We need a small humanoid companion robot for early education: a toy that walks on two legs, dances, talks, sings and answers when it's spoken to or patted. It's for children from three up, on tables and floors indoors. Plan for 50,000 a year at a middle price: cost matters, but it can't feel like a throwaway. We make components on our own lines with our own tool room, so I'd rather pay for tooling once than for handwork on every robot. How you make it and who supplies it are up to you.

Standing, it should stay within 210 mm high, 125 wide and 110 deep, and weigh 350 g. Each arm should swing 130 degrees forward and back on its own and get there in half a second. The waist should turn 50 degrees each way and the head 80. A child should be able to hang a 10 g trinket in a hand. It needs two hours of play at 3.1 W average. Our test and charging benches are set up for 3.7 V packs, so stay with that voltage, and it has to charge from an ordinary USB-C plug. Coloured light in the eyes, please.

Children will grab it. If one holds the body and pulls or pushes the head or a limb with 70 N, nothing may come off, and twisting an arm by hand mustn't ruin the drive. It has to pass ISO 8124. Parents also need one obvious button that stops all movement, even if the software has hung.

---

**Standing on one foot**

Walking decides most of this robot, so I start there. A leg with hip, knee and ankle pitch plus an ankle roll needs four drives. That is four more servos than two per leg, and at 13 g each they add 52 g, or 15 % of the mass limit. I take two axes per leg instead. The ankle rolls the body sideways over one flat foot, and the hip twists the free foot forward.

With no pitch axis, the foot must be long. The sole reaches 46 mm fore and aft of the ankle. Sideways it reaches 33.5 mm outward and 10.5 mm inward. The centre of mass lies about 76 mm up by my estimate, 59 mm above the ankle axis, and 18 mm inward of it. A 20 degree lean brings it to −18 cos 20 + 59 sin 20 = +3 mm, just outside the ankle and well within the sole. The free foot pushes the body over with its outer edge, which takes about 30 degrees of inward roll. A rim all round the leg would stop that, so the foot's well is open on the inner side and the leg can fold 90 degrees inward.

At rest, the most the floor can ask of an ankle is the whole weight on the outer edge. I expect 384 g, so 0.384 × 9.81 × 0.0335 = 0.126 N m. The ankle servo has steel gears and stalls at 0.28 N m, and I rate it at half, 0.14. On a nearly empty cell at 3.3 V that half drops to 0.125, so there is no margin left then. At 350 g the floor would ask only 0.115, so the weight cut below must succeed, or the ankles need a stronger servo.

The ankle servo lies with its shaft fore and aft, low in the leg. Its acetal horn is wedged into the foot in front, and a 3 mm steel pin carries the other side behind. The hip servo stands directly above it with 0.4 mm between the cases. Any case more than that much taller would raise the hips, so I specify servos without mounting tabs, 24 mm high.

The hip servo should not carry the body. On one leg, 315 g hangs from the stance hip with a tilting moment of about 0.07 N m. An acetal hub with a 19.2 mm flange runs between a shelf and the roof of the leg and takes weight and tilt. Bringing that body to 400 degrees a second in 0.1 s takes about 0.035 N m, taking its mass at a 40 mm radius. Friction adds about 0.015. The servo is rated at 0.06 and stalls at 0.12. The price of a plain bearing is play: 0.3 mm over 19.2 mm lets the body rock by about 0.9 degrees.

**Four servos in one chest**

Waist, neck and both shoulders use 9 g servos with acetal gears. With the same ramp and radius, the waist needs 0.230 × 0.04² × 52 = 0.019 N m to bring the 230 g upper body to 300 degrees a second, and the head needs far less, against 0.06 rated. I stack the waist and neck servos, output faces 73 and 123 mm above the floor, and lay the shoulder servos to each side. One ABS frame holds all four in pockets. Short crush ribs take up the play, so the pockets need no hand fitting.

For two hours I need 6.2 Wh. A round 18 by 65 mm cell is longer than the 58 mm or so of height inside the chest. A flat 3.7 V, 1,700 mAh pouch fits behind the frame between foam pads that let it swell. That leaves about 9 mm to the rear wall, too little for a 12 mm deep speaker, so the speaker and the USB-C board go into a backpack.

The main board stands on the frame's front, and its servo sockets stay open until the chest is closed. All eight servos stalled draw 2 × 0.55 + 6 × 0.42 = 3.6 A, behind a 4 A fuse. The chest button clears a latch that opens the servos' supply without any program. After 1.1 mm of travel two legs of the button land on the board over props of the frame, so a hard push does not bend the board.

Leg leads climb a channel behind the servos, pass arc slots behind the hips and rise through the waist's bore. The head's lead passes through the neck with a loop. Arms and feet have no wires.

**What a child does to it**

A hand pushing a claw with 10 N at 64 mm puts 0.64 N m on a shoulder, five times what the servo can stall at. A rigid link would strip its teeth. The clutch inside the hip, waist and neck servos slips only at 0.16 N m, above the 0.12 at which they stall, so at the shoulder a finger would still get 0.12 / 0.064 = 1.9 N. Each shoulder therefore gets its own detent clutch. The spring gives about 9.9 N on a ridge, at 4.75 mm radius. With the ridge's slope and some friction it slips near 0.05 N m, or 0.8 N at the claw. The arm with its trinket needs 0.01 N m. At each start the servo runs the hub against both stops, which clicks a slipped arm back to zero.

Against a straight 70 N pull, hips, waist and neck have a flange trapped between two shell halves, and the foot hangs by its slots on the horn's key and the pin. At the neck the flange bears on about 135 mm² (0.5 MPa). At the shoulder the pull runs through the clutch spring, pressed solid, and its M2 screw into the servo's acetal output, whose end presses the clutch disc against the torso wall on 35 mm² (2 MPa). A pull across a limb acts with a long lever and needs a real test. The eyes seat in cones that open to the inside, so they cannot be pulled out forward. Against a push inward the glue alone would have to hold them, so a moulded stop stands between them and the eye board: a 1.5 mm plate with a tube that ends 0.1 mm behind each eye. Three screws hold it to the face shell, two of them through the board. An eye's middle lies 8 mm outside the line between its two nearest screws, and the third screw 9.8 mm inside it. A 70 N push on one eye therefore puts 70 × (1 + 8 / 9.8) = 127 N on those two together, which needs a test.

**Making 50,000**

At this volume all rigid plastic parts are injection moulded, with colour in the melt and no paint. Shells, frame and eye stop are ABS, and hubs, horns and clutch discs are acetal because they run or carry splines. Eye rings and lenses are polycarbonate. Moulding asks for 1.2 degrees of draft on the skins of head, torso, legs and claws and 0.6 on ribs. Gates sit in pockets, on flats or on faces that nothing seats on. Clamshells suit this well, since closing them traps the leg servos, journals and claws without extra parts. The cost is 38 different mouldings, many of them left and right pairs. Pads, gasket and touch foils are die cut, the clutch washers are stamped and the springs coiled. Servos, cell, speaker, microphone, switch, pins and all 63 screws are bought.

Assembly starts at the pelvis. Each leg closes round its servos, gets its foot, and is screwed up to the pelvis. Lid and waist drive follow, then the frame with the other three servos, its cover and the main board. The head closes round the neck's horn. Cell, rear shell, chest, backpack and arms come last. Each servo is driven to zero before its hub goes on. To change the cell, the backpack comes off, then four torso screws, then both shells. Its front pads are glued to the frame cover, so this is a workshop job.

**Against the brief**

- Size: met, 188 mm high, 111 wide, 96.4 deep from toe to grille, against 210, 125 and 110.
- Mass 350 g: missed. I estimate 384 g, 10 % over. The crown's 2.9 mm wall is the first place to trim. But 1 mm off its 30 cm² or so saves only about 3 g. The other 31 g would be a third of the walls of torso, legs and feet (460 cm² or so × 1.9 mm × 1.05 g/cm³ = 92 g), and under the chest ring only 1.2 mm is left now. So all shells, the frame and above all the solid 2.8 mm soles must get lighter, by how much a weight count of each piece and the 70 N test have to show.
- Ranges: met, arms 145 degrees each way, waist 60, head 90, against 130, 50 and 80.
- Arm in half a second: 130 / 400 = 0.33 s at rated speed; to be tested under load.
- 10 g trinket: the drive carries it, 0.01 N m against 0.04 rated. Whether it stays in the hand is to be tested, since the finger's inner face ends almost level.
- Two hours at 3.1 W: 1.7 × 3.7 / 3.1 = 2.03 h on paper with a new cell. That margin is under 2 %, so it is to be tested, and an aged cell will fall short until it is changed. If a new one falls short too, a larger cell must go in, using part of the 9 mm behind it, and its extra grams must be saved elsewhere as well.
- 3.7 V: met. USB-C and eye lights: planned on their boards, whose components are not drawn; to be tested. It does not dance on the cable.
- Stop button: the latch needs no program; its circuit is to be tested. The button is grey, 17 by 18 mm; whether parents find it at once is to be tried.
- Walking, dancing, voice and patting: speaker, microphone and touch foils are in place; all to be tested.
- Forced arm: the clutch covers it up to the stops; its life is to be tested. At a stop, a 10 N push on the claw puts 0.64 / 0.0069 = 93 N on the hub's lug. On about 2 mm² that is 46 MPa, roughly where ABS yields, and 70 N gives seven times as much, so lug and stop must get larger.
- 70 N and ISO 8124: to be tested, especially sideways pulls, the ankle drives, which have no clutch (70 N at a sole's edge is 2.3 N m, eight times their stall; if that strips them, they need one), the shoulders' clutch screws and pushed eyes.
- Middle price: not costed; moulds, bought parts and assembly must be priced before release.
- 50,000 a year with little handwork: no paint or hand fitting, but screws, glue and plugs remain. Assembly minutes and moulding cycles are to be worked out.
- No throwaway feel: to be judged on trial pieces.

The model that follows does not yet have the lighter mouldings and larger shoulder stops I ask for above. They alter the moulds, as a larger cell would, so they, the two-hour test and the pricing hold up its release. Please order no moulds until they are drawn, they and the eye stop are tested on trial pieces, a new cell has run its two hours, and the pricing is done.

design.py (build123d, millimetres) builds the pieces and their assembly, and ends with product, the parts list, where each made piece names the folder of its shop programs. Its other words: bodies: what moves as one, the first standing still; joins: how the copies of a body hold; joints: a tree, each at 0 in the pose drawn; holds_by: the pair that keeps a setting, or hand, or load; stops: copies that meet at the end of a range; cables: drawn only; order: each copy with the way it comes from, and how far; show: about six seconds of the product at work; yearly: how many are made in a year; spec: the ratings, loads, sizes and flows of such a product; drives: what moves each axis; tools: tool points with their payload; balances: it walks, flies, swims or balances. Part 1 of 3:

FILE: design.py
"""R8 early-education robot: a dancing biped of moulded clamshells on eight micro servos.

Pieces are drawn as on the robot standing straight: z is the height above the floor, the front is -y,
and x = 0 is the link's own axis. Arms and claws hang from their own origins. Left pieces are drawn, right ones mirrored.
"""
import math
from collections import namedtuple
from functools import cache

from build123d import *


# A sculpted body: guide rows along a spine (height, reach to -x, +x, -y, +y), how full its four quarters are
# (2 an ellipse, 4 nearly square), where the spine lies, and the draft of its sides from the parting at y = 0.
Form = namedtuple("Form", "rows full at lean", defaults=(Plane.XY, 0))

# ---- Mouldings and screws
DRAFT, SKIN_DRAFT, FIT, RUN = 0.6, 1.2, 0.1, 0.15  # ribs, outer faces; play a side of a seat, and of a journal
FRONT, REAR, FAR = -1, 1, 60
LIP, RIB, CORNER = 1.2, 1.2, 2
GATE_STUB = 0.5  # what is left of a gate; in a close seat it stands on a flat or in a pocket as deep
PILOT, CLEAR, BOSS, SINK, TUBE, SEAT = 1.6, 2.2, 4, 4.2, 6.4, 1.6  # for 2 mm tapping screws
SHORT, MEDIUM, LONG, CLUTCH_SCREW, LEG_SCREW = 5, 6, 8, 10, 12  # screw lengths
SLIM, SLIM_PILOT, SLIM_CLEAR, SLIM_SINK, SLIM_TUBE = 1.7, 1.35, 1.8, 3.5, 5.8  # for the 1.7 mm screws of legs and boards

# ---- Axes
ANKLE_Z, HIP_X, SHOULDER_Z = 16.5, 18, 115.5
ANKLE_IN, ANKLE_OUT, HIP_SWING, WAIST_SWING, NECK_SWING, ARM_SWING = 90, 20, 40, 60, 90, 145
RIGHT_ROLL, LEFT_ROLL, RIGHT_TOE_OUT, LEFT_TOE_OUT, WAIST_TURN, NECK_TURN, RIGHT_RAISE, LEFT_RAISE = 19.5, 18, 13.5, 18, -28, 44, 102, 36

# ---- Micro servo without tabs; its origin is the top of the gear dome, on the output's axis
SERVO_W, SERVO_REACH, SERVO_H, DOME_H, DOME_D = 12, 16.4, 24, 3.5, 11.6
SPLINE_D, SPLINE_ROOT, SPLINE_H, SPLINE_TEETH, SPLINE_TAP = 4.8, 4.2, 3.2, 20, 6  # standard 20-tooth micro servo spline
SERVO_PLAY, END_PLAY = 0.15, 0.2  # of its pocket, at each side and at each end; the case is within 0.1 of its sizes
CRUSH_D, CRUSH_BITE, CRUSH_L, CRUSH_LEAD = 1, 0.04, 2.8, 1.5  # short ribs that take up that play
POCKET = SERVO_W / 2 + SERVO_PLAY  # from a servo's axis to its pocket's wall
HUB_GAP, HUB_BOSS = 0.2, 7.6
ANKLE_SERVO_Y, HIP_SERVO_Z, WAIST_SERVO_Z, NECK_SERVO_Z, ARM_SERVO_X = -15.8, 57.3, 73, 123, 31.6

# ---- Head
HEAD = Form(((129.5, 8.5, 8.5, 10.5, 12), (132.5, 21, 21, 21.5, 22), (142.5, 31, 31, 30, 29.5), (157.5, 32, 32, 33, 31.5), (173, 29.5, 29.5, 31.5, 28.5),
             (184.5, 19, 19, 23.5, 21), (187.7, 8.5, 8.5, 11.5, 11), (188, 2.5, 2.5, 2.5, 2.5)), (2.2, 2.2, 2.5, 2.5), lean=SKIN_DRAFT)
BROW_DEPTH, FACE_DEPTH, HEAD_WALL, HEAD_LIP = 0.35, 1.1, 2.9, 2  # below the crown's surface
CROWN_EDGE = ((-15, 195), (-17.5, 184), (-14.5, 177), (-9, 172), (0, 170), (15, 170.5), (40, 173))  # (y, z)
HOOD_EDGE = ((-28, 190), (-23, 181), (-20.5, 173), (-21, 163), (-21, 154), (-18.5, 146), (-11, 140), (0, 137.5), (15, 138.5), (40, 141))
CHIN_LINE = ((0, 137.5, 1), (25, 137.3, 1), (50, 136, 0.8), (75, 135, -1.5), (125, 135, -2), (180, 135, -2))  # (bearing, z, how deep)
NECK_R, NECK_BORE, NECK_FLANGE_R, NECK_Z, NECK_FLANGE_Z = 14, 11.5, 15.6, 124.2, 126.6
NECK_FOOT, NECK_FLARE = ((15.2, 129.4), (14.5, 129.9), (14.2, 130.7)), ((14.2, 130.7), (15, 132.3), (18, 134.8))  # (radius, z)
NECK_COLLAR_R, NECK_SEAT_Z = NECK_FOOT[0][0], 128.8  # the neck's foot is a thrust collar over a seat in the torso
NECK_LUG_R, NECK_LUG_W, NECK_LUG_T, NECK_STOP_Y = 17.3, 5, 1.5, -3.4  # stop, a little past the neck's range
EYE_BEARING, EYE_Z, EYE_D, LENS_D, EYE_SEAT, EYE_SAG, EYE_BACK = 22, 164, 19.2, 14.8, 28, 1.4, 3.7
EYE_BAND, LENS_RISE, LENS_FLANGE_D, LENS_FLANGE_Z, LENS_WALL = 0.9, 0.5, 16.5, -2.5, 1.3
MOUTH_Z, MOUTH_D, MOUTH_CONE_D, MIC_D, MIC_H, MIC_Y = 144, 2.6, 5, 6, 3, -25.5
EAR_Z, EAR_D, EAR_KEY_D, EAR_X, EAR_RIM_X, EAR_TOP_X = 157, 23.2, 16, 26, 29.9, 31.7
EAR_FLANGE_D, EAR_FLANGE, EAR_FLAT, EAR_WALL, EAR_FLOOR = 25.6, 1.2, 11.9, 1.5, 3.5  # a flat at the back of the flange clocks the ear
EAR_ARCS, EAR_ARC_SPAN, EAR_DISH = (1.8, 3.3, 4.8, 6.3), 150, 1.3
TOUCH_D, TOUCH_T, CROWN_TOUCH_Y, CROWN_TOUCH_Z = 10, 0.1, -6, 185.2  # foils of the touch keys in crown and ears
HEAD_SCREWS = ((-13, 177), (13, 177), (-19.5, 145.5), (19.5, 145.5))  # (x, z)
EYE_BOARD, EYE_BOARD_Y, EYE_BOARD_Z, EYE_BOARD_SCREWS = (33, 24), -18, 159.5, ((-5, 150.5), (5, 150.5))
EYE_STOP_T, EYE_STOP_D, EYE_STOP_BORE, EYE_STOP_TOP = 1.5, 18.4, 15.6, 174.5  # a plate before the eye board, with a tube behind each eye
EYE_STOP_Y, EYE_STOP_SCREWS = EYE_BOARD_Y - EYE_STOP_T, (*EYE_BOARD_SCREWS, (0, EYE_STOP_TOP))
HORN_Z, HORN_T, HORN_LUG, HORN_WINDOW = 126.1, 1.6, (9, 25.2), (9.8, 3.6, -6.8)  # neck horn; its window passes the head's plug
HORN_FLOAT = 0.5  # its lugs are free up and down, so that the servo takes torque only

# ---- Torso
TORSO = Form(((65, 31.5, 31.5, 32.5, 30), (72, 33.5, 33.5, 33.5, 30.5), (85, 34.5, 34.5, 34.5, 31), (102.5, 34.5, 34.5, 34, 30.5), (119, 30.5, 30.5, 29, 27),
              (128, 22, 22, 22.5, 21), (129.6, 11, 11, 12, 12)), (3.4, 3.4, 3.1, 3.1), lean=SKIN_DRAFT)
YOKE = Form(((13, 22, 22, 18, 13), (24, 21, 21, 17, 13), (30, 15, 15, 14, 12), (34.5, 10.8, 10.8, 10.8, 10.5), (37, 9.6, 9.6, 9.6, 9.6)), (2, 2, 2, 2),
            Plane((0, 0, SHOULDER_Z), x_dir=(0, 1, 0), z_dir=(1, 0, 0)))
TORSO_WALL, HEM_Z, HEM_R, TORSO_ROOF_Z, SHOULDER_X = 2, 66.2, 1, 126.9, YOKE.rows[-1][0]
GATE_X, GATE_POCKET = 21, (5, 1.7)  # under the front hem, so that the gate's stub stays clear of the pelvis
SPRUE_X, SPRUE_Z, SPRUE_D, SPRUE_DRAFT = 3, 82, 3.4, 1.5  # the rear shell's sprue is cut level with the backpack's bosses, below the speaker's magnet
SHOULDER_WALL = 3.4  # the hub's bearing; a pull on the arm sets the clutch disc against it
ARM_STOP, ARM_LUG_ARC, ARM_LUG_R, ARM_LUG_X, ARM_RACE_X = ARM_SWING + 3, 30, 7.6, 35.6, 35.2  # a lug on the hub runs in a race that ends at a stop
RING_A, RING_B, RING_Z, RING_FULL, RING_W, RING_PROUD, RING_SUNK, RING_PEG = 27.8, 26.1, 96.3, 3.4, 2.2, 0.7, 0.7, 1.6
RING_NOTCH = 3  # at the foot of the ring's groove, for the stub of its gate
BUTTON, BUTTON_R, BUTTON_Z, BUTTON_PROUD, BUTTON_RIM, BUTTON_FLANGE, BUTTON_STEM = (17, 18), 4.6, 101, 0.9, 1.4, 1.2, 3.4
SWITCH_W, SWITCH_H, SWITCH_FREE, SWITCH_STROKE, SWITCH_SET = 6, 3.4, 5, 1.3, 0.4  # the button holds the key a little in, so that it neither rattles nor closes
SWITCH_KEY, BUTTON_TRAVEL = SWITCH_FREE - SWITCH_SET, round(SWITCH_STROKE - SWITCH_SET + 0.2, 1)
BUTTON_STOPS, BUTTON_LEG, BOARD_PROP = ((-5.5, BUTTON_Z), (5.5, BUTTON_Z)), 2.2, 3  # just after the switch closes, two legs land on the board, over props of the frame
BUTTON_BARS, BAR_TOP, BAR_PITCH, BAR_SIZE, BAR_PROUD = 4, BUTTON_Z - 2.2, 1.2, (6, 0.6), 0.25
LOWER_SCREWS, UPPER_SCREWS = ((-27, 73.5), (27, 73.5)), ((-26.3, 93.5), (26.3, 93.5))
BOARD, BOARD_T, BOARD_Y, BOARD_Z, BOARD_SCREWS = (45, 47), 1.2, -21.8, 92.5, ((-18.5, 77), (18.5, 77), (-18.5, 112.5), (18.5, 112.5))  # on the frame's front
CELL, CELL_Z, CELL_PLAY = (42, 10, 40), 75, 0.8  # with its protection circuit
SHELF, CELL_SIDES = (34, 12.5), (99, 110)  # the width of its shelf and the y of that edge; the z of its side ribs
CELL_PAD, PAD_T, PAD_SET, PAD_X, PAD_Z = (14, 32), 3, 2.2, 11.5, 96  # two pads before the cell and two behind give 1 mm as it swells
FRAME_T, FRAME_Y, FRAME_X, FRAME_Z, FRAME_SPIGOT, WING_X = 1.5, -POCKET, 29.6, 90, 3.4, 21.5
COVER_Y, COVER_X, COVER_Z, COVER_SCREWS, COVER_SINK = POCKET, 20, 79, ((-16, 93.5), (16, 93.5)), 1.9  # the heads lie below the cell's bed
CELL_Y = COVER_Y + FRAME_T + PAD_SET
LEAD_SLOT, LEAD_X, LEAD_EYE = 3, 10, (16, 84, 7)  # the eye (x, z, size) in each wing of the frame keeps the leads off the waist
PACK_HOLE = (20.3, 87.5, 7.6)  # passes the plug of the backpack's lead

# ---- Backpack
PACK_Z, PACK_FULL = 93.3, (3.6,) * 4
PACK_SPINE = Plane((0, 0, PACK_Z), x_dir=(-1, 0, 0), z_dir=(0, 1, 0))
PACK = Form(((20, 28, 28, 25, 25), (34, 27.7, 27.7, 24.7, 24.7), (44, 27.3, 27.3, 24.3, 24.3), (47, 26.5, 26.5, 23.5, 23.5)), PACK_FULL, PACK_SPINE)
GRILLE = Form(((47, 26.5, 26.5, 23.5, 23.5), (48.6, 26.1, 26.1, 23.1, 23.1), (49.2, 24.5, 24.5, 21.5, 21.5)), PACK_FULL, PACK_SPINE)
PACK_WALL, BAFFLE_Y, PACK_BOSS_Y, PACK_BACK, GRILLE_BACK = 1.8, 44.2, 34, PACK.rows[-1][0], GRILLE.rows[-1][0]
PACK_SCREWS = tuple((x, PACK_Z + z) for x in (-19.5, 19.5) for z in (-12.5, 12.5))
SPEAKER_D, SPEAKER_CONE_D, SPEAKER_RIM, SPEAKER_H, GASKET_BORE, GRILLE_HOLE, GRILLE_PITCH = 36, 30, 2, 12, 29.8, 1.8, 3.4
SPEAKER_Z, FOAM, FOAM_SET = PACK_Z + 3, 2, 1.4
CHARGE_BOARD, CHARGE_BOARD_Z, RAIL_GRIP, PIN_ROOM = (27, 13), 72.7, 1.5, 1.4  # it slides into two rails under the speaker, and the grille shuts it in
CHARGE_BOARD_Y, USB_Z = PACK_BACK - FIT - CHARGE_BOARD[1] / 2, CHARGE_BOARD_Z + BOARD_T + 1.6
USB_MOUTH, USB_RECESS, USB_RECESS_DEPTH = (9.4, 3.7), (12.6, 6.8), 0.7  # for the shell of a USB-C socket, 8.94 x 3.26, and the moulding of its plug, 12.35 x 6.5

# ---- Arms
ARM_X, UPPER_ARM, FOREARM, ELBOW_BEND, ARM_WALL = 45, 28.5, 28.5, 33, 1.6
BARREL_R, BARREL_X, BARREL_PLUG_X, ELBOW_R, SLEEVE_STEP = 9.4, 37.4, 42, 8.4, 0.7
PAULDRON = Form(((-10.9, 0.6, 1, 1, 0.8), (-10.7, 2.4, 5.5, 6.5, 3.5), (-7, 3.8, 10, 11.2, 5.8), (0, 4.2, 11.8, 13.2, 6.2), (7, 3.8, 10, 11.2, 5.8), (10.7, 2.4, 5.5, 6.5, 3.5),
                 (10.9, 0.6, 1, 1, 0.8)), (3, 2.1, 2.4, 3), Plane((44.3, 0, -2.5), x_dir=(1, 0, 0), z_dir=(0, 1, 0)))
CAP_EDGE, CAP_STEP = ((39, 4.5), (43, 0.5), (48, -2.2), (58, -4)), 0.5  # (x, z): the shoulder's cap stands over the shoulder
UPPER_ARM_LINE = ((6.3, -3), (7.6, -10), (8.6, -19), (8.9, -28))  # (radius, z)
SLEEVE_TIP, SLEEVE_SLOPE = -26.8, 32
FOREARM_LINE = ((7.9, -2.9), (9, -9), (9, -15), (8.3, -22), (7, -FOREARM))  # from the elbow
WRIST_CONE = (2.2, 9.4)
FOREARM_SCREW = 17  # from the elbow
CLAW_CENTRE, CLAW_FULL, CLAW_WALL, CLAW_PINS = (-0.2, -10.1), 2.6, 1.3, ((76, 5.8), (345, 5.8))  # pins: (bearing, radius)
# (bearing from the inward side, inner and outer radius, half width), from the finger's tip round to the thumb's
CLAW = ((49, 5.6, 6.2, 0.6), (50, 4.2, 7.5, 3.5), (72, 3.6, 8, 6), (125, 3.7, 8.4, 7.5), (180, 3.7, 8.2, 7.7), (225, 3.3, 9.4, 7.4), (270, 3.1, 8.2, 6.8),
        (312, 3.2, 9.5, 6.7), (347, 3.3, 8.2, 5.4), (363, 4.1, 7.3, 3.1), (364, 5.4, 6, 0.6))
CUFF_R, CUFF_H, STEM_R, STEM_H, STEM_BORE, NOTCH_Z, NOTCH_DEPTH = 6.4, 2.4, 4.8, 4.6, 2.6, 2.2, 0.9
CLAW_SCREWS, CLAW_SCREW, CLAW_SINK, CLAW_PIN = ((-4, -5.2), (3.6, -5.2)), 1.4, 2.9, 1.4
CLUTCH_D, CLUTCH_T, CLUTCH_SLEEVE, CLUTCH_END_X, DETENTS, DETENT = 14, 1.4, 7, 39.6, 12, (1, 0.4)
HUB_D, HUB_BORE, HUB_STEP_X, HUB_FLANGE, HUB_FLANGE_X, HUB_FLANGE_T = 12, 9, 34.5, (14.4, 12.8), 39.2, 1.6
SPRING_D, SPRING_WIRE, SPRING_COILS, SPRING_FREE, WASHER_D, WASHER_T = 8.6, 0.7, 2, 8.8, 8.6, 0.8  # fitted 5.1, 4.7 on a detent, solid 3.85

# ---- Pelvis
PELVIS = Form(((61.7, 29.4, 29.4, 21, 22.3), (66, 29.6, 29.6, 21.2, 22.5)), (4.6,) * 4)
PELVIS_Z, PELVIS_TOP, PELVIS_WALL = PELVIS.rows[0][0], PELVIS.rows[-1][0], 1.3
PELVIS_DECK, DECK_Y = 2, 6.5  # the floor is thicker where it carries the hips
SCOOP_R, SCOOP_DEPTH = 45, 0.9  # in the front, between the legs
PELVIS_RIBS, PELVIS_RIB_W = ((-16.5, FAR), (-12.7, FAR), (-8.9, FAR), (-4.5, 11.6), (0, 14.4), (4.5, 11.6)), 1.8  # (y, reach), against a grip round both legs
LID_Y = 7.8  # the lid's plate covers the leads only
TICK_W, TICK_DEPTH, TICK_H = 0.5, 0.25, 2  # zero marks, by which hips and waist are set straight
JOURNAL_R, JOURNAL_BORE, JOURNAL_TOP, WAIST_FLANGE_R, WAIST_HUB_T = 14, 12.4, 68.5, 16.3, 2
WAIST_SCREWS, WAIST_WINDOW, LID_PROP_Y = ((-9.5, 0), (9.5, 0)), (8, 3.4, 9.4), 14
HIP_NECK_R, HIP_FLANGE_R, HIP_FLANGE_Z, HIP_FLANGE_T, HIP_SPIGOT, HIP_SCREW_PITCH = 8, 9.6, HIP_SERVO_Z + HUB_GAP, 2.2, 6.4, 8
HIP_SHELF = 1.5  # the flange runs between this shelf and the leg's roof, which take the body's weight and its tilt
LEG_LEAD_Y, LEG_LEAD_W, LEG_LEAD_ARC = 11, 3.4, 36
LUG_W, HIP_LUG_R, WAIST_LUG_R, WAIST_LUG_BEARING = 4, 11.3, 19, 102  # stops, a little past the ranges of hips and waist

# ---- Legs
LEG = Form(((6.8, 1.5, 1.5, 13.5, 14.5), (7, 7.5, 7.5, 17, 18), (11, 11.6, 11.6, 18.8, 20), (19, 11.8, 11.8, 18.8, 20.2), (26, 11.8, 11.8, 19, 20), (33, 11.7, 11.7, 21.5, 19.7),
            (42, 12.3, 12.3, 23, 18.5), (52, 12.5, 12.5, 21.8, 19), (62.5, 11.6, 11.6, 20.8, 21.7)), (3.1,) * 4, lean=SKIN_DRAFT)
LEG_WALL, LEG_BOTTOM, LEG_TOP, KNEE_DEPTH = 1.9, 7, 61.4, 0.45
THIGH_EDGE = ((-26, 47.5), (-21.5, 43.6), (-16, 39.5), (-8, 37), (0, 36.3), (8, 37.5), (15, 41), (24, 46))  # (y, z)
SHIN_EDGE = ((-26, 23), (-19.5, 27.5), (-14, 30.6), (-7, 32.4), (0, 33), (10, 32.6), (24, 31))
LEG_SCREWS, LEG_SCREW_Y, LEG_RIBS, LEG_CHANNEL, LEG_SPIGOT = ((-8, 51), (8, 51), (-8, 22), (8, 22)), 9.3, (14, 30, 40), 7, 2.8
PIN_D, PIN_L, PIN_Y, PIN_BOSS = 3, 10, 15.4, 6.4

# ---- Feet
FOOT = Form(((2.8, 16.4, 29.4, 47.2, 47.2), (9, 15.8, 27.4, 44.7, 44.7), (16.8, 14.8, 21.5, 37.5, 37.5), (22.4, 12.5, 13, 29.5, 29.5), (23.6, 8, 7, 23, 23), (23.8, 4, 3, 16, 16)),
            (3.8, 2.7, 3.8, 2.7), Plane((5, 0, 0)))
SOLE_T, SOLE_INSET, SOLE_SINK, FOOT_WALL, FLOOR_Z = FOOT.rows[0][0], 0.9, 1.8, 1.8, 4.2
WELL_X, WELL_FRONT, WELL_REAR, WELL_R, WELL_EDGE, CHEEK = 15.2, -22.8, 21.5, 10, 0.8, 3
TOE_CAP = ((56, 9.5), (55, 13.5), (43, 17.8), (18, 20.7), (-4, 20.9), (-19, 18.3), (-26, 12.5), (-24.5, 7.5), (-16, 5.7), (-2, 5.5), (17, 5.5), (35, 5.7), (49, 6.6))  # (bearing, z)
LINE_DEPTH, LINE_W = 0.3, 1.6
SOLE_SCREWS, SOLE_PEGS, PEG_D = ((-2, -34), (21, -27), (-2, 34), (21, 27)), ((10, -36), (10, 36)), 3
KEY_R, KEY_Z, KEY_FLANK, COLLAR_D, COLLAR_T = 3.5, 12.5, 22, 9.6, 1.3  # ankle horn


# ======================================================================== sculpted bodies
def slope(degrees):
    return math.tan(math.radians(degrees))


def blend(rows, t):
    """The row at t (0 to 1) on the smooth curve that the guide rows steer."""
    order = min(3, len(rows) - 1)
    spans = len(rows) - order
    knots = [0] * order + list(range(spans + 1)) + [spans] * order
    first = min(max(int(t * spans), 0), spans - 1)
    near = rows[first:first + order + 1]
    for step in range(1, order + 1):
        shares = [(t * spans - knots[first + k + step]) / (knots[first + k + order + 1] - knots[first + k + step]) for k in range(len(near) - 1)]
        near = [[u + (v - u) * share for u, v in zip(a, b)] for a, b, share in zip(near, near[1:], shares)]
    return near[0]


def solve(function, low, high):
    """Where a rising function passes zero."""
    for _ in range(36):
        middle = (low + high) / 2
        low, high = (low, middle) if function(middle) > 0 else (middle, high)
    return middle


def level(form, t, wall=0.0):
    """The section at t, a wall's thickness inside the skin: height, four reaches, lean."""
    row, before, after = (blend(form.rows, t + step) for step in (0, -1e-4, 1e-4))
    rates = [(b - a) / (after[0] - before[0]) for a, b in zip(before[1:], after[1:])]
    mean = sum(rates) / 4
    rise = wall * mean / math.hypot(1, mean)
    reaches = [max(reach + rate * rise - wall * math.hypot(1, rate), 0.3) for reach, rate in zip(row[1:], rates)]
    return row[0] + rise, *reaches, slope(form.lean) * min(math.hypot(1, rates[0]), 4)


def level_at(form, height, wall=0.0):
    return level(form, solve(lambda t: level(form, t, wall)[0] - height, 0, 1), wall)


def rim(form, section, turn):
    """A point of a section; turn runs from the front (0) by +x (90)."""
    height, left, right, front, back, lean = section
    u, v = math.sin(math.radians(turn)), -math.cos(math.radians(turn))
    full = form.full[(u > 0) + 2 * (v > 0)]
    size = (abs(u) ** full + abs(v) ** full) ** (1 / full)
    y = v / size * (back if v > 0 else front)
    return Vector(u / size * ((right if u > 0 else left) - lean * abs(y)), y, height)


def outline(form, section):
    points = [rim(form, section, 180 + 360 * k / 32) for k in range(32)]
    return form.at * Wire([Edge.make_spline(points, periodic=True, parameters=list(range(33)))])


@cache
def body(form, wall=0.0):
    count = 3 * len(form.rows) - 4
    return Solid.make_loft([outline(form, level(form, k / (count - 1), wall)) for k in range(count)])


def on_skin(form, bearing, height, wall=0.0):
    """The point of the skin at a height, and at a bearing from the front."""
    section = level_at(form, height, wall)
    seen = lambda point: math.degrees(math.atan2(point.X, -point.Y))
    return form.at.from_local_coords(rim(form, section, solve(lambda turn: seen(rim(form, section, turn)) - bearing, -180, 180)))


def skin_normal(form, bearing, height, wall=0.0):
    here = on_skin(form, bearing, height, wall)
    aside = -0.5 if bearing > 0 else 0.5
    return ((on_skin(form, bearing + aside, height, wall) - here) * aside).cross(on_skin(form, bearing, height + 0.05, wall) - here).normalized()


def skin_y(form, x, z, wall=0.0):
    """How far forward the skin lies at (x, z)."""
    section = level_at(form, z, wall)
    return rim(form, section, solve(lambda turn: rim(form, section, turn).X - x, -90, 90)).Y


def band(*faces):
    """A closed ring. Each of its faces is lofted through loops of points."""
    wire = lambda loop: Wire([Edge.make_spline(loop, periodic=True, parameters=list(range(len(loop) + 1)))])
    return Solid(Shell([face for loops in faces for face in Shell.make_loft([wire(loop) for loop in loops]).faces()])).fix()


def styling_line(form, marks, wall=0.0, flanks=(2 * LINE_DEPTH, LINE_W)):
    """The cutter of a closed line on the skin. marks: (bearing, z, share of the depth); flanks: how wide it runs out, inward and outward."""
    fine = [blend([marks[(k + i - 3) % len(marks)] for i in range(7)], 0.5 + part / 8) for k in range(len(marks)) for part in (0, 1)] if len(marks) > 12 else marks
    spots = [(on_skin(form, a, z, wall), skin_normal(form, a, z, wall), share) for a, z, share in fine]
    middle = sum((spot[0] for spot in spots), Vector()) / len(spots)
    root, inner, outer = [], [], []
    for k, (point, normal, share) in enumerate(spots):
        across = normal.cross(spots[(k + 1) % len(spots)][0] - spots[k - 1][0]).normalized()
        across *= math.copysign(1, across.dot(point - middle))
        root.append(point - normal * LINE_DEPTH * share)
        inner.append(root[-1] + normal * 2 * LINE_DEPTH - across * flanks[0])
        outer.append(root[-1] + normal * 2 * LINE_DEPTH + across * flanks[1])
    return band((root, inner), (inner, outer), (outer, root))


# ======================================================================== plain features
def post(start, way, length, d, draft=DRAFT):
    """A round from start along way, d across there, growing by the draft (shrinking, if that is negative)."""
    at = Plane(start, z_dir=way)
    return Solid.make_cone(d / 2, d / 2 + length * slope(draft), length, at) if draft else Solid.make_cylinder(d / 2, length, at)


def block(xs, ys, zs):
    return Solid.make_box(*(abs(b - a) for a, b in (xs, ys, zs)), Plane((min(xs), min(ys), min(zs))))


def across(y):
    """The sketch plane at y, with x to the right and z up. It faces the front."""
    return Plane.XZ.offset(-y)


def rib(xs, zs, y0, y1, draft=DRAFT):
    """A block along y, at size at y0, growing by the draft toward y1 (shrinking, if that is negative: a pocket)."""
    (x0, x1), (z0, z1), grow = sorted(xs), sorted(zs), abs(y1 - y0) * slope(draft)
    corners = lambda y, g: Wire.make_polygon([(x0 - g, y, z0 - g), (x1 + g, y, z0 - g), (x1 + g, y, z1 + g), (x0 - g, y, z1 + g)])
    return Solid.make_loft([corners(y0, 0), corners(y1, grow)], ruled=True)


def about(middle, width):
    return middle - width / 2, middle + width / 2


def side_cut(points, *corners, reach=FAR):
    """A cutter right across the robot: a curve through (y, z) points, closed by corners."""
    with BuildPart() as cutter:
        with BuildSketch(Plane.YZ):
            with BuildLine():
                if points:
                    Spline(*points)
                Polyline(*points[-1:], *corners, *points[:1], close=not points)
            make_face()
        extrude(amount=reach, both=True)
    return cutter.part


def between(z0, z1, reach=FAR):
    """What lies between a floor and a roof that both have draft from the parting."""
    drop = FAR * slope(DRAFT)
    return side_cut((), (0, z0), (FAR, z0 + drop), (FAR, z1 - drop), (0, z1), (-FAR, z1 - drop), (-FAR, z0 + drop), reach=reach)


def beside(x0, x1):
    """What lies between two sides that both have draft from the parting."""
    return between(x0, x1, 4 * FAR).rotate(Axis.Y, 90)


def turned(*points, axis=Axis.Z):
    """A solid of revolution about Z or X through (radius, along) corners. A nested run of points is a smooth curve."""
    flat = lambda p: (p[0], p[1]) if axis == Axis.Z else (p[1], p[0])
    runs = [[flat(p) for p in (run if isinstance(run[0], tuple) else [run])] for run in points]
    with BuildPart() as solid:
        with BuildSketch(Plane.XZ):
            with BuildLine():
                for run, following in zip(runs, runs[1:] + runs[:1]):
                    if len(run) > 1:
                        (ThreePointArc if len(run) == 3 else Spline)(*run)
                    if run[-1] != following[0]:
                        Line(run[-1], following[0])
            make_face()
        revolve(axis=axis)
    return solid.part


def dome(r, edge, top):
    """Three points of a spherical cap, from its top on the axis to its edge."""
    ball = (r ** 2 + (top - edge) ** 2) / (2 * (top - edge))
    return (0, top), (r / 2, top - ball + math.sqrt(ball ** 2 - r ** 2 / 4)), (r, edge)


def half(side, y=0.0):
    return block((-FAR, FAR), (y, side * FAR), (-2 * FAR, 4 * FAR))


def parted(side, core):
    """One side of a lip joint: the front half's lip, as large as core, stands LIP into the rear half."""
    lip = core & block((-FAR, FAR), (-LIP, LIP), (0, 4 * FAR))
    return half(FRONT) + lip if side == FRONT else half(REAR) - lip


def screw_posts(side, places, y=LIP):
    """Bosses of the front half, or tubes of the rear half, which meet at y."""
    return [post((x, y - side * 2 * LIP, z), (0, side, 0), FAR, BOSS if side == FRONT else TUBE) for x, z in places]


def screw_sinks(places, y, d=SINK, side=REAR):
    """Wells from that side, down to the screw heads' seats at y."""
    return [post((x, y, z), (0, side, 0), FAR, d) for x, z in places]


def pilot(start, way, depth, d=PILOT):
    """The cored hole of a tapping screw, at size half-way down."""
    return post(start, way, depth, d + depth * slope(DRAFT), -DRAFT)


def screw_holes(side, places, y=LIP, depth=LONG):
    """Pilot holes of the front half, or clear holes and wells of the rear half."""
    if side == FRONT:
        return [pilot((x, y, z), (0, FRONT, 0), depth) for x, z in places]
    return [post((x, y - LIP, z), (0, REAR, 0), 3 * SEAT, CLEAR, 0) for x, z in places] + screw_sinks(places, y + SEAT)


def board_pilots(places, y, side=FRONT):
    return [pilot((x, y, z), (0, side, 0), SHORT - BOARD_T + 0.9, SLIM_PILOT) for x, z in places]


def gate_flat(reach, turn=0):
    """Cuts the flat for a gate from a rim of that reach; turn runs from +x about z."""
    return block((reach - GATE_STUB, FAR), (-FAR, FAR), (-FAR, 4 * FAR)).rotate(Axis.Z, turn)


def crush_rib(x, z, floor):
    """A bead on a pocket's wall, from its floor rearward to a lead-in."""
    r, tip = CRUSH_D / 2, CRUSH_L + CRUSH_LEAD
    return Plane((x, floor, z), z_dir=(0, REAR, 0)).location * turned((0, 0), (r, 0), (r, CRUSH_L), (r / 5, tip), (0, tip))


def rounded_prism(size, r, z, y0, y1):
    """A window along y, in the middle of the robot."""
    with BuildPart() as prism:
        with BuildSketch(across(y0)):
            with Locations((0, z)):
                RectangleRounded(*size, r)
        extrude(amount=y0 - y1)
    return prism.part


def sector(r, arc):
    """A slice of a circle, about +y."""
    with BuildSketch() as piece:
        with BuildLine():
            edge = CenterArc((0, 0), r, 90 - arc / 2, arc)
            Polyline(edge @ 1, (0, 0), edge @ 0)
        make_face()
    return piece.sketch


def stop_lug(reach):
    """A lug with a round tip, from the axis toward +y."""
    with BuildSketch() as lug:
        SlotCenterPoint((0, reach / 2), (0, reach), LUG_W)
    return lug.sketch


def spline(play=0.0):
    with BuildSketch() as teeth:
        Polygon(*[Vector((SPLINE_ROOT if k % 2 else SPLINE_D) / 2 + play, 0).rotate(Axis.Z, 180 * k / SPLINE_TEETH) for k in range(2 * SPLINE_TEETH)], align=None)
    return teeth.sketch


def spline_socket():
    """What a hub leaves free for the servo's spline and its screw, in the servo's coordinates."""
    with BuildPart() as socket:
        extrude(spline(0.02), SPLINE_H, dir=(0, 0, 1))
        add(post((0, 0, 0), (0, 0, 1), LONG, CLEAR, 0))
        add(post((0, 0, 0), (0, 0, 1), HUB_GAP + 0.4, SPLINE_D + 2 * HUB_GAP + 0.4, -45))  # lead-in
    return socket.part


def mirrored(piece):
    with BuildPart() as other:
        add(mirror(piece, Plane.YZ, mode=Mode.PRIVATE))
    return other.part


# Where the servos lie in their links
ANKLE_SERVO = Plane((0, ANKLE_SERVO_Y, ANKLE_Z), x_dir=(0, 0, 1), z_dir=(0, -1, 0)).location
HIP_SERVO = Plane((0, 0, HIP_SERVO_Z), x_dir=(0, -1, 0)).location
WAIST_SERVO = Plane((0, 0, WAIST_SERVO_Z), x_dir=(0, -1, 0), z_dir=(0, 0, -1)).location
NECK_SERVO = Plane((0, 0, NECK_SERVO_Z), x_dir=(0, -1, 0)).location
ARM_SERVO = Plane((ARM_SERVO_X, 0, 0), x_dir=(0, 0, -1), z_dir=(1, 0, 0)).location
CRUSH = CRUSH_D / 2 - CRUSH_BITE  # from a servo's face to the middle of a crush rib


# ======================================================================== head
CROWN_TOUCH = Pos(0, CROWN_TOUCH_Y, CROWN_TOUCH_Z) * Rot(180 + DRAFT, 0, 0)


def eye_place(hand):
    normal = skin_normal(HEAD, hand * EYE_BEARING, EYE_Z, FACE_DEPTH)
    return Plane(on_skin(HEAD, hand * EYE_BEARING, EYE_Z, FACE_DEPTH), z_dir=normal).location


def eye_seats(grow=0.0):
    """Cones that open to the inside, so that an eye can't come out forward."""
    return [eye_place(hand) * post((0, 0, 2 - EYE_SAG), (0, 0, -1), EYE_BACK + 1.5, EYE_D + 2 * (FIT + grow - 2 * slope(EYE_SEAT)), EYE_SEAT) for hand in (-1, 1)]


def mouth_cone(grow=0.0):
    return post((0, skin_y(HEAD, 0, MOUTH_Z, FACE_DEPTH) + (MOUTH_CONE_D - MOUTH_D) / 2, MOUTH_Z), (0, FRONT, 0), 4, MOUTH_D + 2 * grow, 42)


def ear_holes(grow=0.0):
    return [post((hand * (EAR_X - 2.5 - grow), 0, EAR_Z), (hand, 0, 0), FAR, EAR_D + 2 * (FIT + grow), 0) for hand in (-1, 1)]


def neck_bore(grow=0.0):
    return post((0, 0, NECK_FLARE[-1][1] + 3), (0, 0, -1), FAR, 2 * (NECK_BORE + grow), 0)


@cache
def head_skin():
    with BuildPart() as skin:
        add(body(HEAD))
        for edge, depth in ((CROWN_EDGE, BROW_DEPTH), (HOOD_EDGE, FACE_DEPTH)):  # the crown stands over the brow, and the brow over the face
            below = side_cut(edge, (edge[-1][0], NECK_Z), (-FAR, NECK_Z), (-FAR, edge[0][1]))
            add(below - body(HEAD, depth), mode=Mode.SUBTRACT)
        chin = [*CHIN_LINE, *[(-a, z, share) for a, z, share in CHIN_LINE[-2:0:-1]]]
        add(styling_line(HEAD, chin, FACE_DEPTH, (LINE_W, LINE_W)), mode=Mode.SUBTRACT)
        add(turned((0, NECK_Z + 1), (NECK_R, NECK_Z + 1), (NECK_R, NECK_SEAT_Z + RUN), (NECK_COLLAR_R, NECK_SEAT_Z + RUN), NECK_FOOT, NECK_FLARE, (0, NECK_FLARE[-1][1])))
        add(post((0, 0, NECK_Z - 1), (0, 0, 1), SHORT, 2 * NECK_FLANGE_R, 0) & between(NECK_Z, NECK_FLANGE_Z))
        lug = rib(about(0, NECK_LUG_W), about(NECK_Z, LONG), NECK_LUG_R + 1, NECK_BORE)  # meets two ribs in the chest
        add(post((0, 0, NECK_Z - 1), (0, 0, 1), SHORT, 2 * NECK_LUG_R, 0) & between(NECK_Z, NECK_Z + NECK_LUG_T) & lug)
    return skin.part


def head_half(side):
    with BuildPart() as room:
        add(body(HEAD, HEAD_WALL))
        add([rib((hand * (EAR_X - 1), hand * FAR), (NECK_Z, 4 * FAR), -side * 2 * LIP, side * FAR) for hand in (-1, 1)], mode=Mode.SUBTRACT)  # pads for the ears
        add(screw_posts(side, HEAD_SCREWS), mode=Mode.SUBTRACT)
        if side == FRONT:
            add([post((x, EYE_STOP_Y, z), (0, FRONT, 0), FAR, BOSS) for x, z in EYE_STOP_SCREWS], mode=Mode.SUBTRACT)
            add(post((0, MIC_Y + MIC_H, MOUTH_Z), (0, FRONT, 0), FAR, MIC_D + 2 * RIB), mode=Mode.SUBTRACT)
    with BuildPart() as shell:
        add(head_skin())
        add([neck_bore(), *ear_holes()], mode=Mode.SUBTRACT)
        add(room.part, mode=Mode.SUBTRACT)
        add(parted(side, body(HEAD, HEAD_LIP - side * FIT / 2)), mode=Mode.INTERSECT)
        ear_slot = post((0, 0, EAR_Z), (1, 0, 0), FAR, EAR_FLANGE_D + 2 * FIT, 0) & beside(EAR_X - RUN, EAR_X + EAR_FLANGE + RUN) & half(FRONT, EAR_FLAT + FIT)
        add([ear_slot, ear_slot.mirror(Plane.YZ)], mode=Mode.SUBTRACT)
        add(block(about(0, HORN_LUG[0] + 2 * FIT), about(0, HORN_LUG[1] + 2 * FIT), (HORN_Z - HORN_FLOAT, HORN_Z + HORN_T + HORN_FLOAT)), mode=Mode.SUBTRACT)
        add(screw_holes(side, HEAD_SCREWS, depth=LONG + 1), mode=Mode.SUBTRACT)
        if side == FRONT:
            add(eye_seats(), mode=Mode.SUBTRACT)
            add([Solid.extrude(seat.faces().filter_by(GeomType.PLANE).sort_by(Axis.Y)[-1], (0, SHORT, 0)) for seat in eye_seats()], mode=Mode.SUBTRACT)  # their way in
            add([mouth_cone(), post((0, MIC_Y, MOUTH_Z), (0, FRONT, 0), LONG, MOUTH_D + 0.1, 0)], mode=Mode.SUBTRACT)
            add(post((0, MIC_Y, MOUTH_Z), (0, REAR, 0), LONG, MIC_D + 2 * FIT, 0), mode=Mode.SUBTRACT)
            add([pilot((x, EYE_STOP_Y, z), (0, FRONT, 0), LONG - EYE_STOP_T + 0.5, SLIM_PILOT) for x, z in EYE_STOP_SCREWS], mode=Mode.SUBTRACT)
            add(CROWN_TOUCH * block(about(0, TOUCH_D + 1), (-TOUCH_D, TOUCH_D / 2 + 0.5), (0, LIP + 1)), mode=Mode.SUBTRACT)  # a flat for the crown's foil
    return shell.part


def make_face_shell():
    return head_half(FRONT)


def make_rear_head_shell():
    return head_half(REAR)


def make_eye_ring():
    bore, rim_r, back_r = LENS_D / 2 + FIT, EYE_D / 2, EYE_D / 2 + (EYE_BACK - EYE_BAND - EYE_SAG) * slope(EYE_SEAT)
    with BuildPart() as ring:
        add(turned((bore, LENS_FLANGE_Z), (bore, -0.6), (rim_r - 0.5, 0.35 - EYE_SAG), (rim_r, -EYE_SAG), (back_r, EYE_BAND - EYE_BACK), (back_r, -EYE_BACK),
                   (LENS_FLANGE_D / 2 + RUN, -EYE_BACK), (LENS_FLANGE_D / 2 + RUN, LENS_FLANGE_Z)))
        add(gate_flat(back_r), mode=Mode.SUBTRACT)
    return ring.part


def make_eye_lens():
    r, inner, top = LENS_D / 2, LENS_D / 2 - LENS_WALL, LENS_RISE - LENS_WALL
    with BuildPart() as lens:
        add(turned(dome(r, -0.6, LENS_RISE), (r, LENS_FLANGE_Z), (LENS_FLANGE_D / 2, LENS_FLANGE_Z), (LENS_FLANGE_D / 2, -EYE_BACK), (inner, -EYE_BACK), dome(inner, top - 0.8, top)[::-1]))
        add(gate_flat(LENS_FLANGE_D / 2), mode=Mode.SUBTRACT)
    return lens.part


def make_ear_disc():
    """About z, from the flange's back at 0; x points to the rear. The foil of its touch key lies on the flat floor inside."""
    r, key, top, edge = EAR_D / 2, EAR_KEY_D / 2, EAR_TOP_X - EAR_X, EAR_RIM_X - EAR_X
    crown = lambda radius: top - 0.6 * (radius / key) ** 2
    with BuildPart() as ear:
        add(turned(dome(key - 0.3, crown(key - 0.3), top), (key, top - 1.3), ((key + EAR_DISH, top - 0.7), (r - 0.9, top - 1.1), (r - 0.05, edge)), (r, EAR_FLANGE),
                   (EAR_FLANGE_D / 2, EAR_FLANGE), (EAR_FLANGE_D / 2, 0), (r - EAR_WALL, 0), (r - EAR_WALL - 0.1, edge - 1), (TOUCH_D / 2 + 1, EAR_FLOOR), (0, EAR_FLOOR)))
        add([block((EAR_FLAT, FAR), (-FAR, FAR), (0, EAR_FLANGE)), gate_flat(EAR_FLANGE_D / 2, 180)], mode=Mode.SUBTRACT)
        with BuildSketch(Plane.XZ.rotated((0, 0, -EAR_ARC_SPAN / 2))):
            with Locations(*[(radius, crown(radius) + 0.25) for radius in EAR_ARCS]):
                Circle(0.4)
        revolve(axis=Axis.Z, revolution_arc=EAR_ARC_SPAN, mode=Mode.SUBTRACT)
    return ear.part


def make_touch_foil():
    with BuildPart() as foil:
        with BuildSketch():
            Circle(TOUCH_D / 2)
        extrude(amount=TOUCH_T)
    return foil.part


def make_neck_horn():
    with BuildPart() as horn:
        with BuildSketch(Plane.XY.offset(HORN_Z)):
            Circle(NECK_BORE - RUN)
            RectangleRounded(*HORN_LUG, 0.5)
            with Locations((0, HORN_WINDOW[2])):
                RectangleRounded(*HORN_WINDOW[:2], 1, mode=Mode.SUBTRACT)
        extrude(amount=HORN_T)
        add(post((0, 0, NECK_SERVO_Z + HUB_GAP), (0, 0, 1), HORN_Z - NECK_SERVO_Z, HUB_BOSS))
        add([NECK_SERVO * spline_socket(), gate_flat(NECK_BORE - RUN)], mode=Mode.SUBTRACT)
    return horn.part


def bare_board(size, middle=0.0, screws=()):
    """Underside at z = 0; on an upright board, y is the robot's z."""
    with BuildPart() as board:
        with BuildSketch():
            RectangleRounded(*size, CORNER)
            for x, z in screws:
                with Locations((x, z - middle)):
                    Circle(CLEAR / 2, mode=Mode.SUBTRACT)
        extrude(amount=BOARD_T)
    return board.part


def make_eye_board():
    return bare_board(EYE_BOARD, EYE_BOARD_Z, EYE_BOARD_SCREWS)


def make_eye_stop():
    """Takes a push on the eyes from the front, and the push of the plugs on the eye board from behind."""
    backs = [(eye_place(hand) * Pos(0, 0, -EYE_BACK)).position for hand in (-1, 1)]
    with BuildPart() as stop:
        with BuildSketch(across(EYE_BOARD_Y)):
            add(symmetric((7.6, 147.9), (10.4, 156), (10.4, 171), (2.6, 177)))
        extrude(amount=EYE_STOP_T)
        add([post((at.X, EYE_BOARD_Y, at.Z), (0, FRONT, 0), 2 * LONG, EYE_STOP_D, -DRAFT) for at in backs])
        add([post((at.X, EYE_BOARD_Y, at.Z), (0, FRONT, 0), 2 * LONG, EYE_STOP_BORE) for at in backs], mode=Mode.SUBTRACT)
        add([eye_place(hand) * block((-FAR, FAR), (-FAR, FAR), (-EYE_BACK - FIT, FAR)) for hand in (-1, 1)], mode=Mode.SUBTRACT)  # each tube ends along its eye's back
        add([post((x, EYE_BOARD_Y, z), (0, FRONT, 0), LONG, SLIM_CLEAR, 0) for x, z in EYE_STOP_SCREWS], mode=Mode.SUBTRACT)
    return stop.part


# ======================================================================== torso
def ring_loop(aside, wall):
    """Points round the chest ring, aside from its middle line and a wall's depth under the skin."""
    points = []
    for k in range(40):
        u, v = math.sin(math.tau * k / 40), -math.cos(math.tau * k / 40)
        size = (abs(u) ** RING_FULL + abs(v) ** RING_FULL) ** (1 / RING_FULL)
        x, z = (RING_A + aside) * u / size, RING_Z + (RING_B + aside) * v / size
        points.append(Vector(x, skin_y(TORSO, x, z, wall), z))
    return points


def ring_pegs(d, length):
    return [post(point - Vector(0, 0.5, 0), (0, REAR, 0), length, d, 0) for point in ring_loop(0, RING_SUNK)[5::10]]


def button_prism(grow):
    """The button's outline through the chest, with draft toward the front."""
    grow += 6 * slope(DRAFT)
    with BuildPart() as prism:
        with BuildSketch(across(BOARD_Y - SWITCH_H)):
            with Locations((0, BUTTON_Z)):
                RectangleRounded(BUTTON[0] + 2 * grow, BUTTON[1] + 2 * grow, BUTTON_R + grow)
        extrude(amount=FAR / 4, taper=DRAFT)
    return prism.part


def torso_bores(grow=0.0):
    """Journals of the waist, the neck and both shoulders, and the seat of the neck's collar."""
    return [post((0, 0, BOARD_Z), (0, 0, -1), FAR, 2 * (JOURNAL_R + RUN + grow), 0), post((0, 0, BOARD_Z + 1), (0, 0, 1), FAR, 2 * (NECK_R + RUN + grow), 0),
            *[post((hand * FRAME_X, 0, SHOULDER_Z), (hand, 0, 0), FAR, HUB_D + 2 * (RUN + grow), 0) for hand in (-1, 1)],
            post((0, 0, NECK_SEAT_Z - grow), (0, 0, 1), FAR, 2 * (NECK_COLLAR_R + RUN + grow), 0)]


def shoulder_races(grow=0.0):
    """The ways of the hubs' lugs, with a stop at the back of each."""
    with BuildPart() as race:
        with BuildSketch(Plane.YZ.offset(FRAME_X)):
            Circle(ARM_LUG_R + 2 * RUN + grow)
            if not grow:
                add(sector(FAR, 2 * (180 - ARM_STOP) - ARM_LUG_ARC).rotate(Axis.Z, -90), mode=Mode.SUBTRACT)
        extrude(amount=FAR)
        add(beside(ARM_RACE_X - grow, FAR), mode=Mode.INTERSECT)
    left = Pos(0, 0, SHOULDER_Z) * race.part
    return [left, left.mirror(Plane.YZ)]

@cache
def torso_body(wall=0.0):
    with BuildPart() as torso:
        add(body(TORSO, wall))
        add(between(HEM_Z + wall, TORSO_ROOF_Z if wall == TORSO_WALL else 4 * FAR), mode=Mode.INTERSECT)
        if not wall:
            fillet([e for e in torso.edges() if e.bounding_box().max.Z < HEM_Z + 1 and e.geom_type != GeomType.LINE], HEM_R)
        yoke = body(YOKE, wall) & beside(0, SHOULDER_X - (SHOULDER_WALL if wall == TORSO_WALL else wall) - 0.02)
        add([yoke, yoke.mirror(Plane.YZ)])
    return torso.part


def gate_pockets():
    """Room for the stubs of the front shell's own gate, and of the chest ring's."""
    low = RING_Z - RING_B - RING_W / 2
    return [rib(about(GATE_X, GATE_POCKET[0]), about(HEM_Z, 2 * GATE_STUB), -GATE_POCKET[1], 0),
            rib(about(0, RING_NOTCH), about(low, 2 * GATE_STUB), skin_y(TORSO, 0, low, RING_SUNK), -FAR)]


def torso_half(side):
    plate_front, cell_x, cell_top = FRAME_Y - FRAME_T, CELL[0] / 2 + CELL_PLAY, CELL_Z + CELL[2] + CELL_PLAY
    with BuildPart() as room:
        add(torso_body(TORSO_WALL))
        add(screw_posts(side, LOWER_SCREWS), mode=Mode.SUBTRACT)
        add([rib((x, math.copysign(FAR, x)), about(z, RIB), side * 2 * LIP, side * FAR) for x, z in LOWER_SCREWS], mode=Mode.SUBTRACT)
        if side == FRONT:
            add([post((x, plate_front, z), (0, FRONT, 0), FAR, BOSS + 0.4) for x, z in UPPER_SCREWS], mode=Mode.SUBTRACT)
            stop_x = NECK_FLANGE_R + 2 * RUN
            add([rib((hand * stop_x, hand * (stop_x + RIB)), (NECK_Z, NECK_Z + LONG), NECK_STOP_Y, -FAR / 2) for hand in (-1, 1)], mode=Mode.SUBTRACT)  # stops of the neck
        else:
            add([post((x, FRAME_Y, z), (0, REAR, 0), FAR, TUBE) for x, z in UPPER_SCREWS], mode=Mode.SUBTRACT)
            # pocket of the cell: two sides, a roof, a shelf on two ribs that are also the waist's stops, and ribs behind its pads
            add([rib((hand * cell_x, hand * (cell_x + RIB)), CELL_SIDES, SHELF[1], FAR) for hand in (-1, 1)], mode=Mode.SUBTRACT)
            add([rib(about(0, SHELF[0]), zs, SHELF[1], FAR) for zs in ((cell_top, cell_top + RIB), (CELL_Z - FIT - RIB, CELL_Z - FIT))], mode=Mode.SUBTRACT)
            add([rib(about(x, FRAME_T), (HEM_Z, CELL_Z - RIB), WAIST_FLANGE_R, FAR) for x in (-LEAD_X, LEAD_X)], mode=Mode.SUBTRACT)
            add([rib(about(x + aside * CELL_PAD[0] / 4, RIB), about(PAD_Z, CELL_PAD[1] - 2), CELL_Y + CELL[1] + PAD_SET, FAR) for x in (-PAD_X, PAD_X) for aside in (-1, 1)], mode=Mode.SUBTRACT)
        add([rib((x, math.copysign(FAR, x)), about(z, RIB), plate_front - 1 if side == FRONT else 2 * LIP, side * FAR) for x, z in UPPER_SCREWS], mode=Mode.SUBTRACT)
    with BuildPart() as shell:
        add(torso_body())
        if side == REAR:
            add([post((x, PACK_BOSS_Y, z), (0, FRONT, 0), LONG + 1, BOSS + 0.4) for x, z in PACK_SCREWS])
            add(post((SPRUE_X, PACK_BOSS_Y, SPRUE_Z), (0, FRONT, 0), LONG, SPRUE_D, SPRUE_DRAFT))
        add(torso_bores(), mode=Mode.SUBTRACT)
        add(shoulder_races(), mode=Mode.SUBTRACT)
        add(room.part, mode=Mode.SUBTRACT)
        add(parted(side, torso_body(TORSO_WALL / 2 - side * FIT / 2)), mode=Mode.INTERSECT)
        if side == FRONT:
            inner, outer = -RING_W / 2 - FIT, RING_W / 2 + FIT
            groove = [ring_loop(aside, wall) for aside, wall in ((inner, RING_SUNK + FIT), (inner, -1), (outer, -1), (outer, RING_SUNK + FIT))]
            add(band(*zip(groove, groove[1:] + groove[:1])), mode=Mode.SUBTRACT)
            add([*ring_pegs(RING_PEG + 2 * FIT, 4), button_prism(RUN), *gate_pockets()], mode=Mode.SUBTRACT)
            add([post((x, plate_front, z), (0, REAR, 0), FRAME_T - 0.1, FRAME_SPIGOT, 0) for x, z in UPPER_SCREWS])
            add(screw_holes(side, UPPER_SCREWS, FRAME_Y, LONG + 1), mode=Mode.SUBTRACT)
        else:
            add([post((x, FRAME_Y, z), (0, REAR, 0), LIP - FRAME_Y, TUBE) for x, z in UPPER_SCREWS])
            add(screw_holes(side, UPPER_SCREWS, FRAME_Y) + screw_holes(FRONT, PACK_SCREWS, PACK_BOSS_Y, LONG + 2), mode=Mode.SUBTRACT)
            add(post((PACK_HOLE[0], CELL_Y + CELL[1], PACK_HOLE[1]), (0, REAR, 0), FAR / 4, PACK_HOLE[2], 0), mode=Mode.SUBTRACT)
        add(screw_holes(side, LOWER_SCREWS, depth=LONG + 1), mode=Mode.SUBTRACT)
    return shell.part


def make_front_torso_shell():
    return torso_half(FRONT)


def make_rear_torso_shell():
    return torso_half(REAR)


def make_chest_ring():
    edge = RING_W / 2
    bead = [ring_loop(aside * edge, -rise * RING_PROUD) for aside, rise in ((-1, 0.15), (-0.6, 0.78), (0, 1), (0.6, 0.78), (1, 0.15))]
    inner, outer = ring_loop(-edge, RING_SUNK), ring_loop(edge, RING_SUNK)
    with BuildPart() as ring:
        add(band(bead, (bead[-1], outer), (outer, inner), (inner, bead[0])))
        add(ring_pegs(RING_PEG, 3))
    return ring.part


def make_chest_button():
    with BuildPart() as button:
        add(button_prism(0) & body(TORSO, -BUTTON_PROUD))
        add(button_prism(BUTTON_FLANGE) & body(TORSO, TORSO_WALL + 0.02))
        add(body(TORSO, TORSO_WALL + BUTTON_FLANGE), mode=Mode.SUBTRACT)
        add(button_prism(-BUTTON_RIM) - body(TORSO, 0.5 - BUTTON_PROUD), mode=Mode.SUBTRACT)  # dished face
        add(button_prism(-BUTTON_RIM - 0.1) & body(TORSO, TORSO_WALL / 2 + FIT / 2), mode=Mode.SUBTRACT)
        stem_end = BOARD_Y - SWITCH_KEY
        add(post((0, stem_end, BUTTON_Z), (0, FRONT, 0), stem_end - skin_y(TORSO, 0, BUTTON_Z, 0.3), BUTTON_STEM - 1))
        leg_end = BOARD_Y - BUTTON_TRAVEL
        add([post((x, leg_end, z), (0, FRONT, 0), leg_end - skin_y(TORSO, x, z, 0.3), BUTTON_LEG) for x, z in BUTTON_STOPS])
        for z in (BAR_TOP - k * BAR_PITCH for k in range(BUTTON_BARS)):
            add(rounded_prism(BAR_SIZE, BAR_SIZE[1] / 3, z, skin_y(TORSO, 0, z), skin_y(TORSO, 0, z, 0.5 - BUTTON_PROUD) - BAR_PROUD))
    return button.part


def make_main_board():
    return bare_board(BOARD, BOARD_Z, BOARD_SCREWS)


# The drive frame holds four servos in a T: waist and neck one over the other in a well, the shoulders to each side.
# The main board stands on its front with the sockets toward the chest, and the cell lies on its cover.
WELL_Z = (WAIST_SERVO_Z + DOME_H - END_PLAY, NECK_SERVO_Z - DOME_H + END_PLAY)
BAR_Z = (SHOULDER_Z - SERVO_REACH - END_PLAY, SHOULDER_Z + SERVO_W / 2 + END_PLAY)
BAR_X = (ARM_SERVO_X - SERVO_H - FIT, ARM_SERVO_X - DOME_H + END_PLAY + FIT)
WELL_Y, STOP_Y = -SERVO_REACH - END_PLAY, -9.6
COLUMN_Z = (WELL_Z[0] - FRAME_T, WELL_Z[1] + FRAME_T)


def symmetric(*corners):
    """A plate from the corners of its half at +x."""
    with BuildSketch() as plate:
        Polygon(*corners, *[(-x, z) for x, z in reversed(corners)], align=None)
    return plate.sketch


def frame_well(grow=0.0):
    """The room of the waist and neck servos, and the ways out for their gear domes."""
    spread = (COVER_Y - WELL_Y) * slope(DRAFT)
    return [rib(about(0, 2 * (POCKET + grow)), (WELL_Z[0] - grow, WELL_Z[1] + grow), WELL_Y - grow, COVER_Y + 1),
            rib(about(0, SERVO_W + spread + 2 * grow), (WELL_Z[0] - FAR / 2, WELL_Z[1] + FAR / 2), STOP_Y - grow, COVER_Y + 1)]


def make_drive_frame():
    column, top, notch, board_back = (about(0, 2 * BAR_X[0]), COLUMN_Z), BAR_Z[1] + FRAME_T, LEAD_X + LEAD_SLOT / 2, BOARD_Y + BOARD_T
    wall = lambda xs, zs: rib(xs, zs, FRAME_Y, COVER_Y, -DRAFT)
    with BuildPart() as frame:
        with BuildSketch(across(FRAME_Y)):
            add(symmetric((WING_X, COLUMN_Z[0]), (WING_X, FRAME_Z), (FRAME_X, FRAME_Z), (FRAME_X, BAR_Z[1] - 4), (FRAME_X - 4, top), (notch, top), (notch, COLUMN_Z[1])))
            for hand in (-1, 1):
                with Locations((hand * LEAD_EYE[0], LEAD_EYE[1])):
                    Circle(LEAD_EYE[2] / 2, mode=Mode.SUBTRACT)
                with Locations((hand * WING_X, LEAD_EYE[1])):  # the leads are laid in from the side
                    Rectangle(LEAD_EYE[2], LEAD_SLOT, mode=Mode.SUBTRACT)
        extrude(amount=FRAME_T)
        add([wall(*column), rib(*column, FRAME_Y - FRAME_T, WELL_Y - FRAME_T, -DRAFT)])
        for hand in (-1, 1):
            add(wall((hand * POCKET, hand * FRAME_X), (BAR_Z[0] - FRAME_T, BAR_Z[0])))
            add(wall((hand * notch, hand * (FRAME_X - 4)), (BAR_Z[1], top)))
            add(wall((hand * BAR_X[1], hand * FRAME_X), (BAR_Z[0] - FRAME_T, SHOULDER_Z + STOP_Y)))
            add([crush_rib(hand * sum(BAR_X) / 2, z, FRAME_Y) for z in (SHOULDER_Z - SERVO_REACH - CRUSH, SHOULDER_Z + SERVO_W / 2 + CRUSH)])
        add([post((x, COVER_Y - COVER_SINK, z), (0, FRONT, 0), COVER_Y - COVER_SINK - FRAME_Y, BOSS) for x, z in COVER_SCREWS])
        add([post((x, board_back, z), (0, REAR, 0), FRAME_Y - FRAME_T - board_back, BOSS) for x, z in BOARD_SCREWS])
        add([post((x, board_back, z), (0, REAR, 0), WELL_Y - FRAME_T - board_back, BOARD_PROP) for x, z in BUTTON_STOPS])
        add(frame_well(), mode=Mode.SUBTRACT)
        add(rib(about(0, SERVO_W + 1.5), (WAIST_SERVO_Z + SERVO_H + END_PLAY, NECK_SERVO_Z - SERVO_H - END_PLAY), WELL_Y - 0.5, COVER_Y - 1, -DRAFT))  # between the two
        add([crush_rib(hand * (SERVO_W / 2 + CRUSH), z, WELL_Y) for hand in (-1, 1) for z in (WELL_Z[0] + SERVO_H / 3, WELL_Z[1] - SERVO_H / 3)])
        add(screw_holes(FRONT, COVER_SCREWS, COVER_Y - COVER_SINK, LONG) + board_pilots(BOARD_SCREWS, board_back, REAR), mode=Mode.SUBTRACT)
        add([post((x, 0, z), (0, FRONT, 0), FAR, FRAME_SPIGOT + 2 * RUN, 0) for x, z in UPPER_SCREWS], mode=Mode.SUBTRACT)
    return frame.part


COVER_SEAT = COVER_Y + FRAME_T - COVER_SINK


def make_frame_cover():
    with BuildPart() as cover:
        with BuildSketch(across(COVER_Y)):
            add(symmetric((BAR_X[0], COLUMN_Z[0]), (BAR_X[0], COVER_Z), (COVER_X, COVER_Z), (COVER_X, COLUMN_Z[1])))
            with Locations((0, sum(WELL_Z) / 2)):  # the leads of neck and waist leave here, and run down between the cell's pads
                RectangleRounded(2 * LEAD_SLOT, 3 * LEAD_SLOT, 1, mode=Mode.SUBTRACT)
        extrude(amount=-FRAME_T)
        add([post((x, COVER_Y - COVER_SINK, z), (0, REAR, 0), COVER_SINK, TUBE) for x, z in COVER_SCREWS])
        add(screw_sinks(COVER_SCREWS, COVER_SEAT) + [post((x, 0, z), (0, REAR, 0), LONG, CLEAR, 0) for x, z in COVER_SCREWS], mode=Mode.SUBTRACT)
    return cover.part
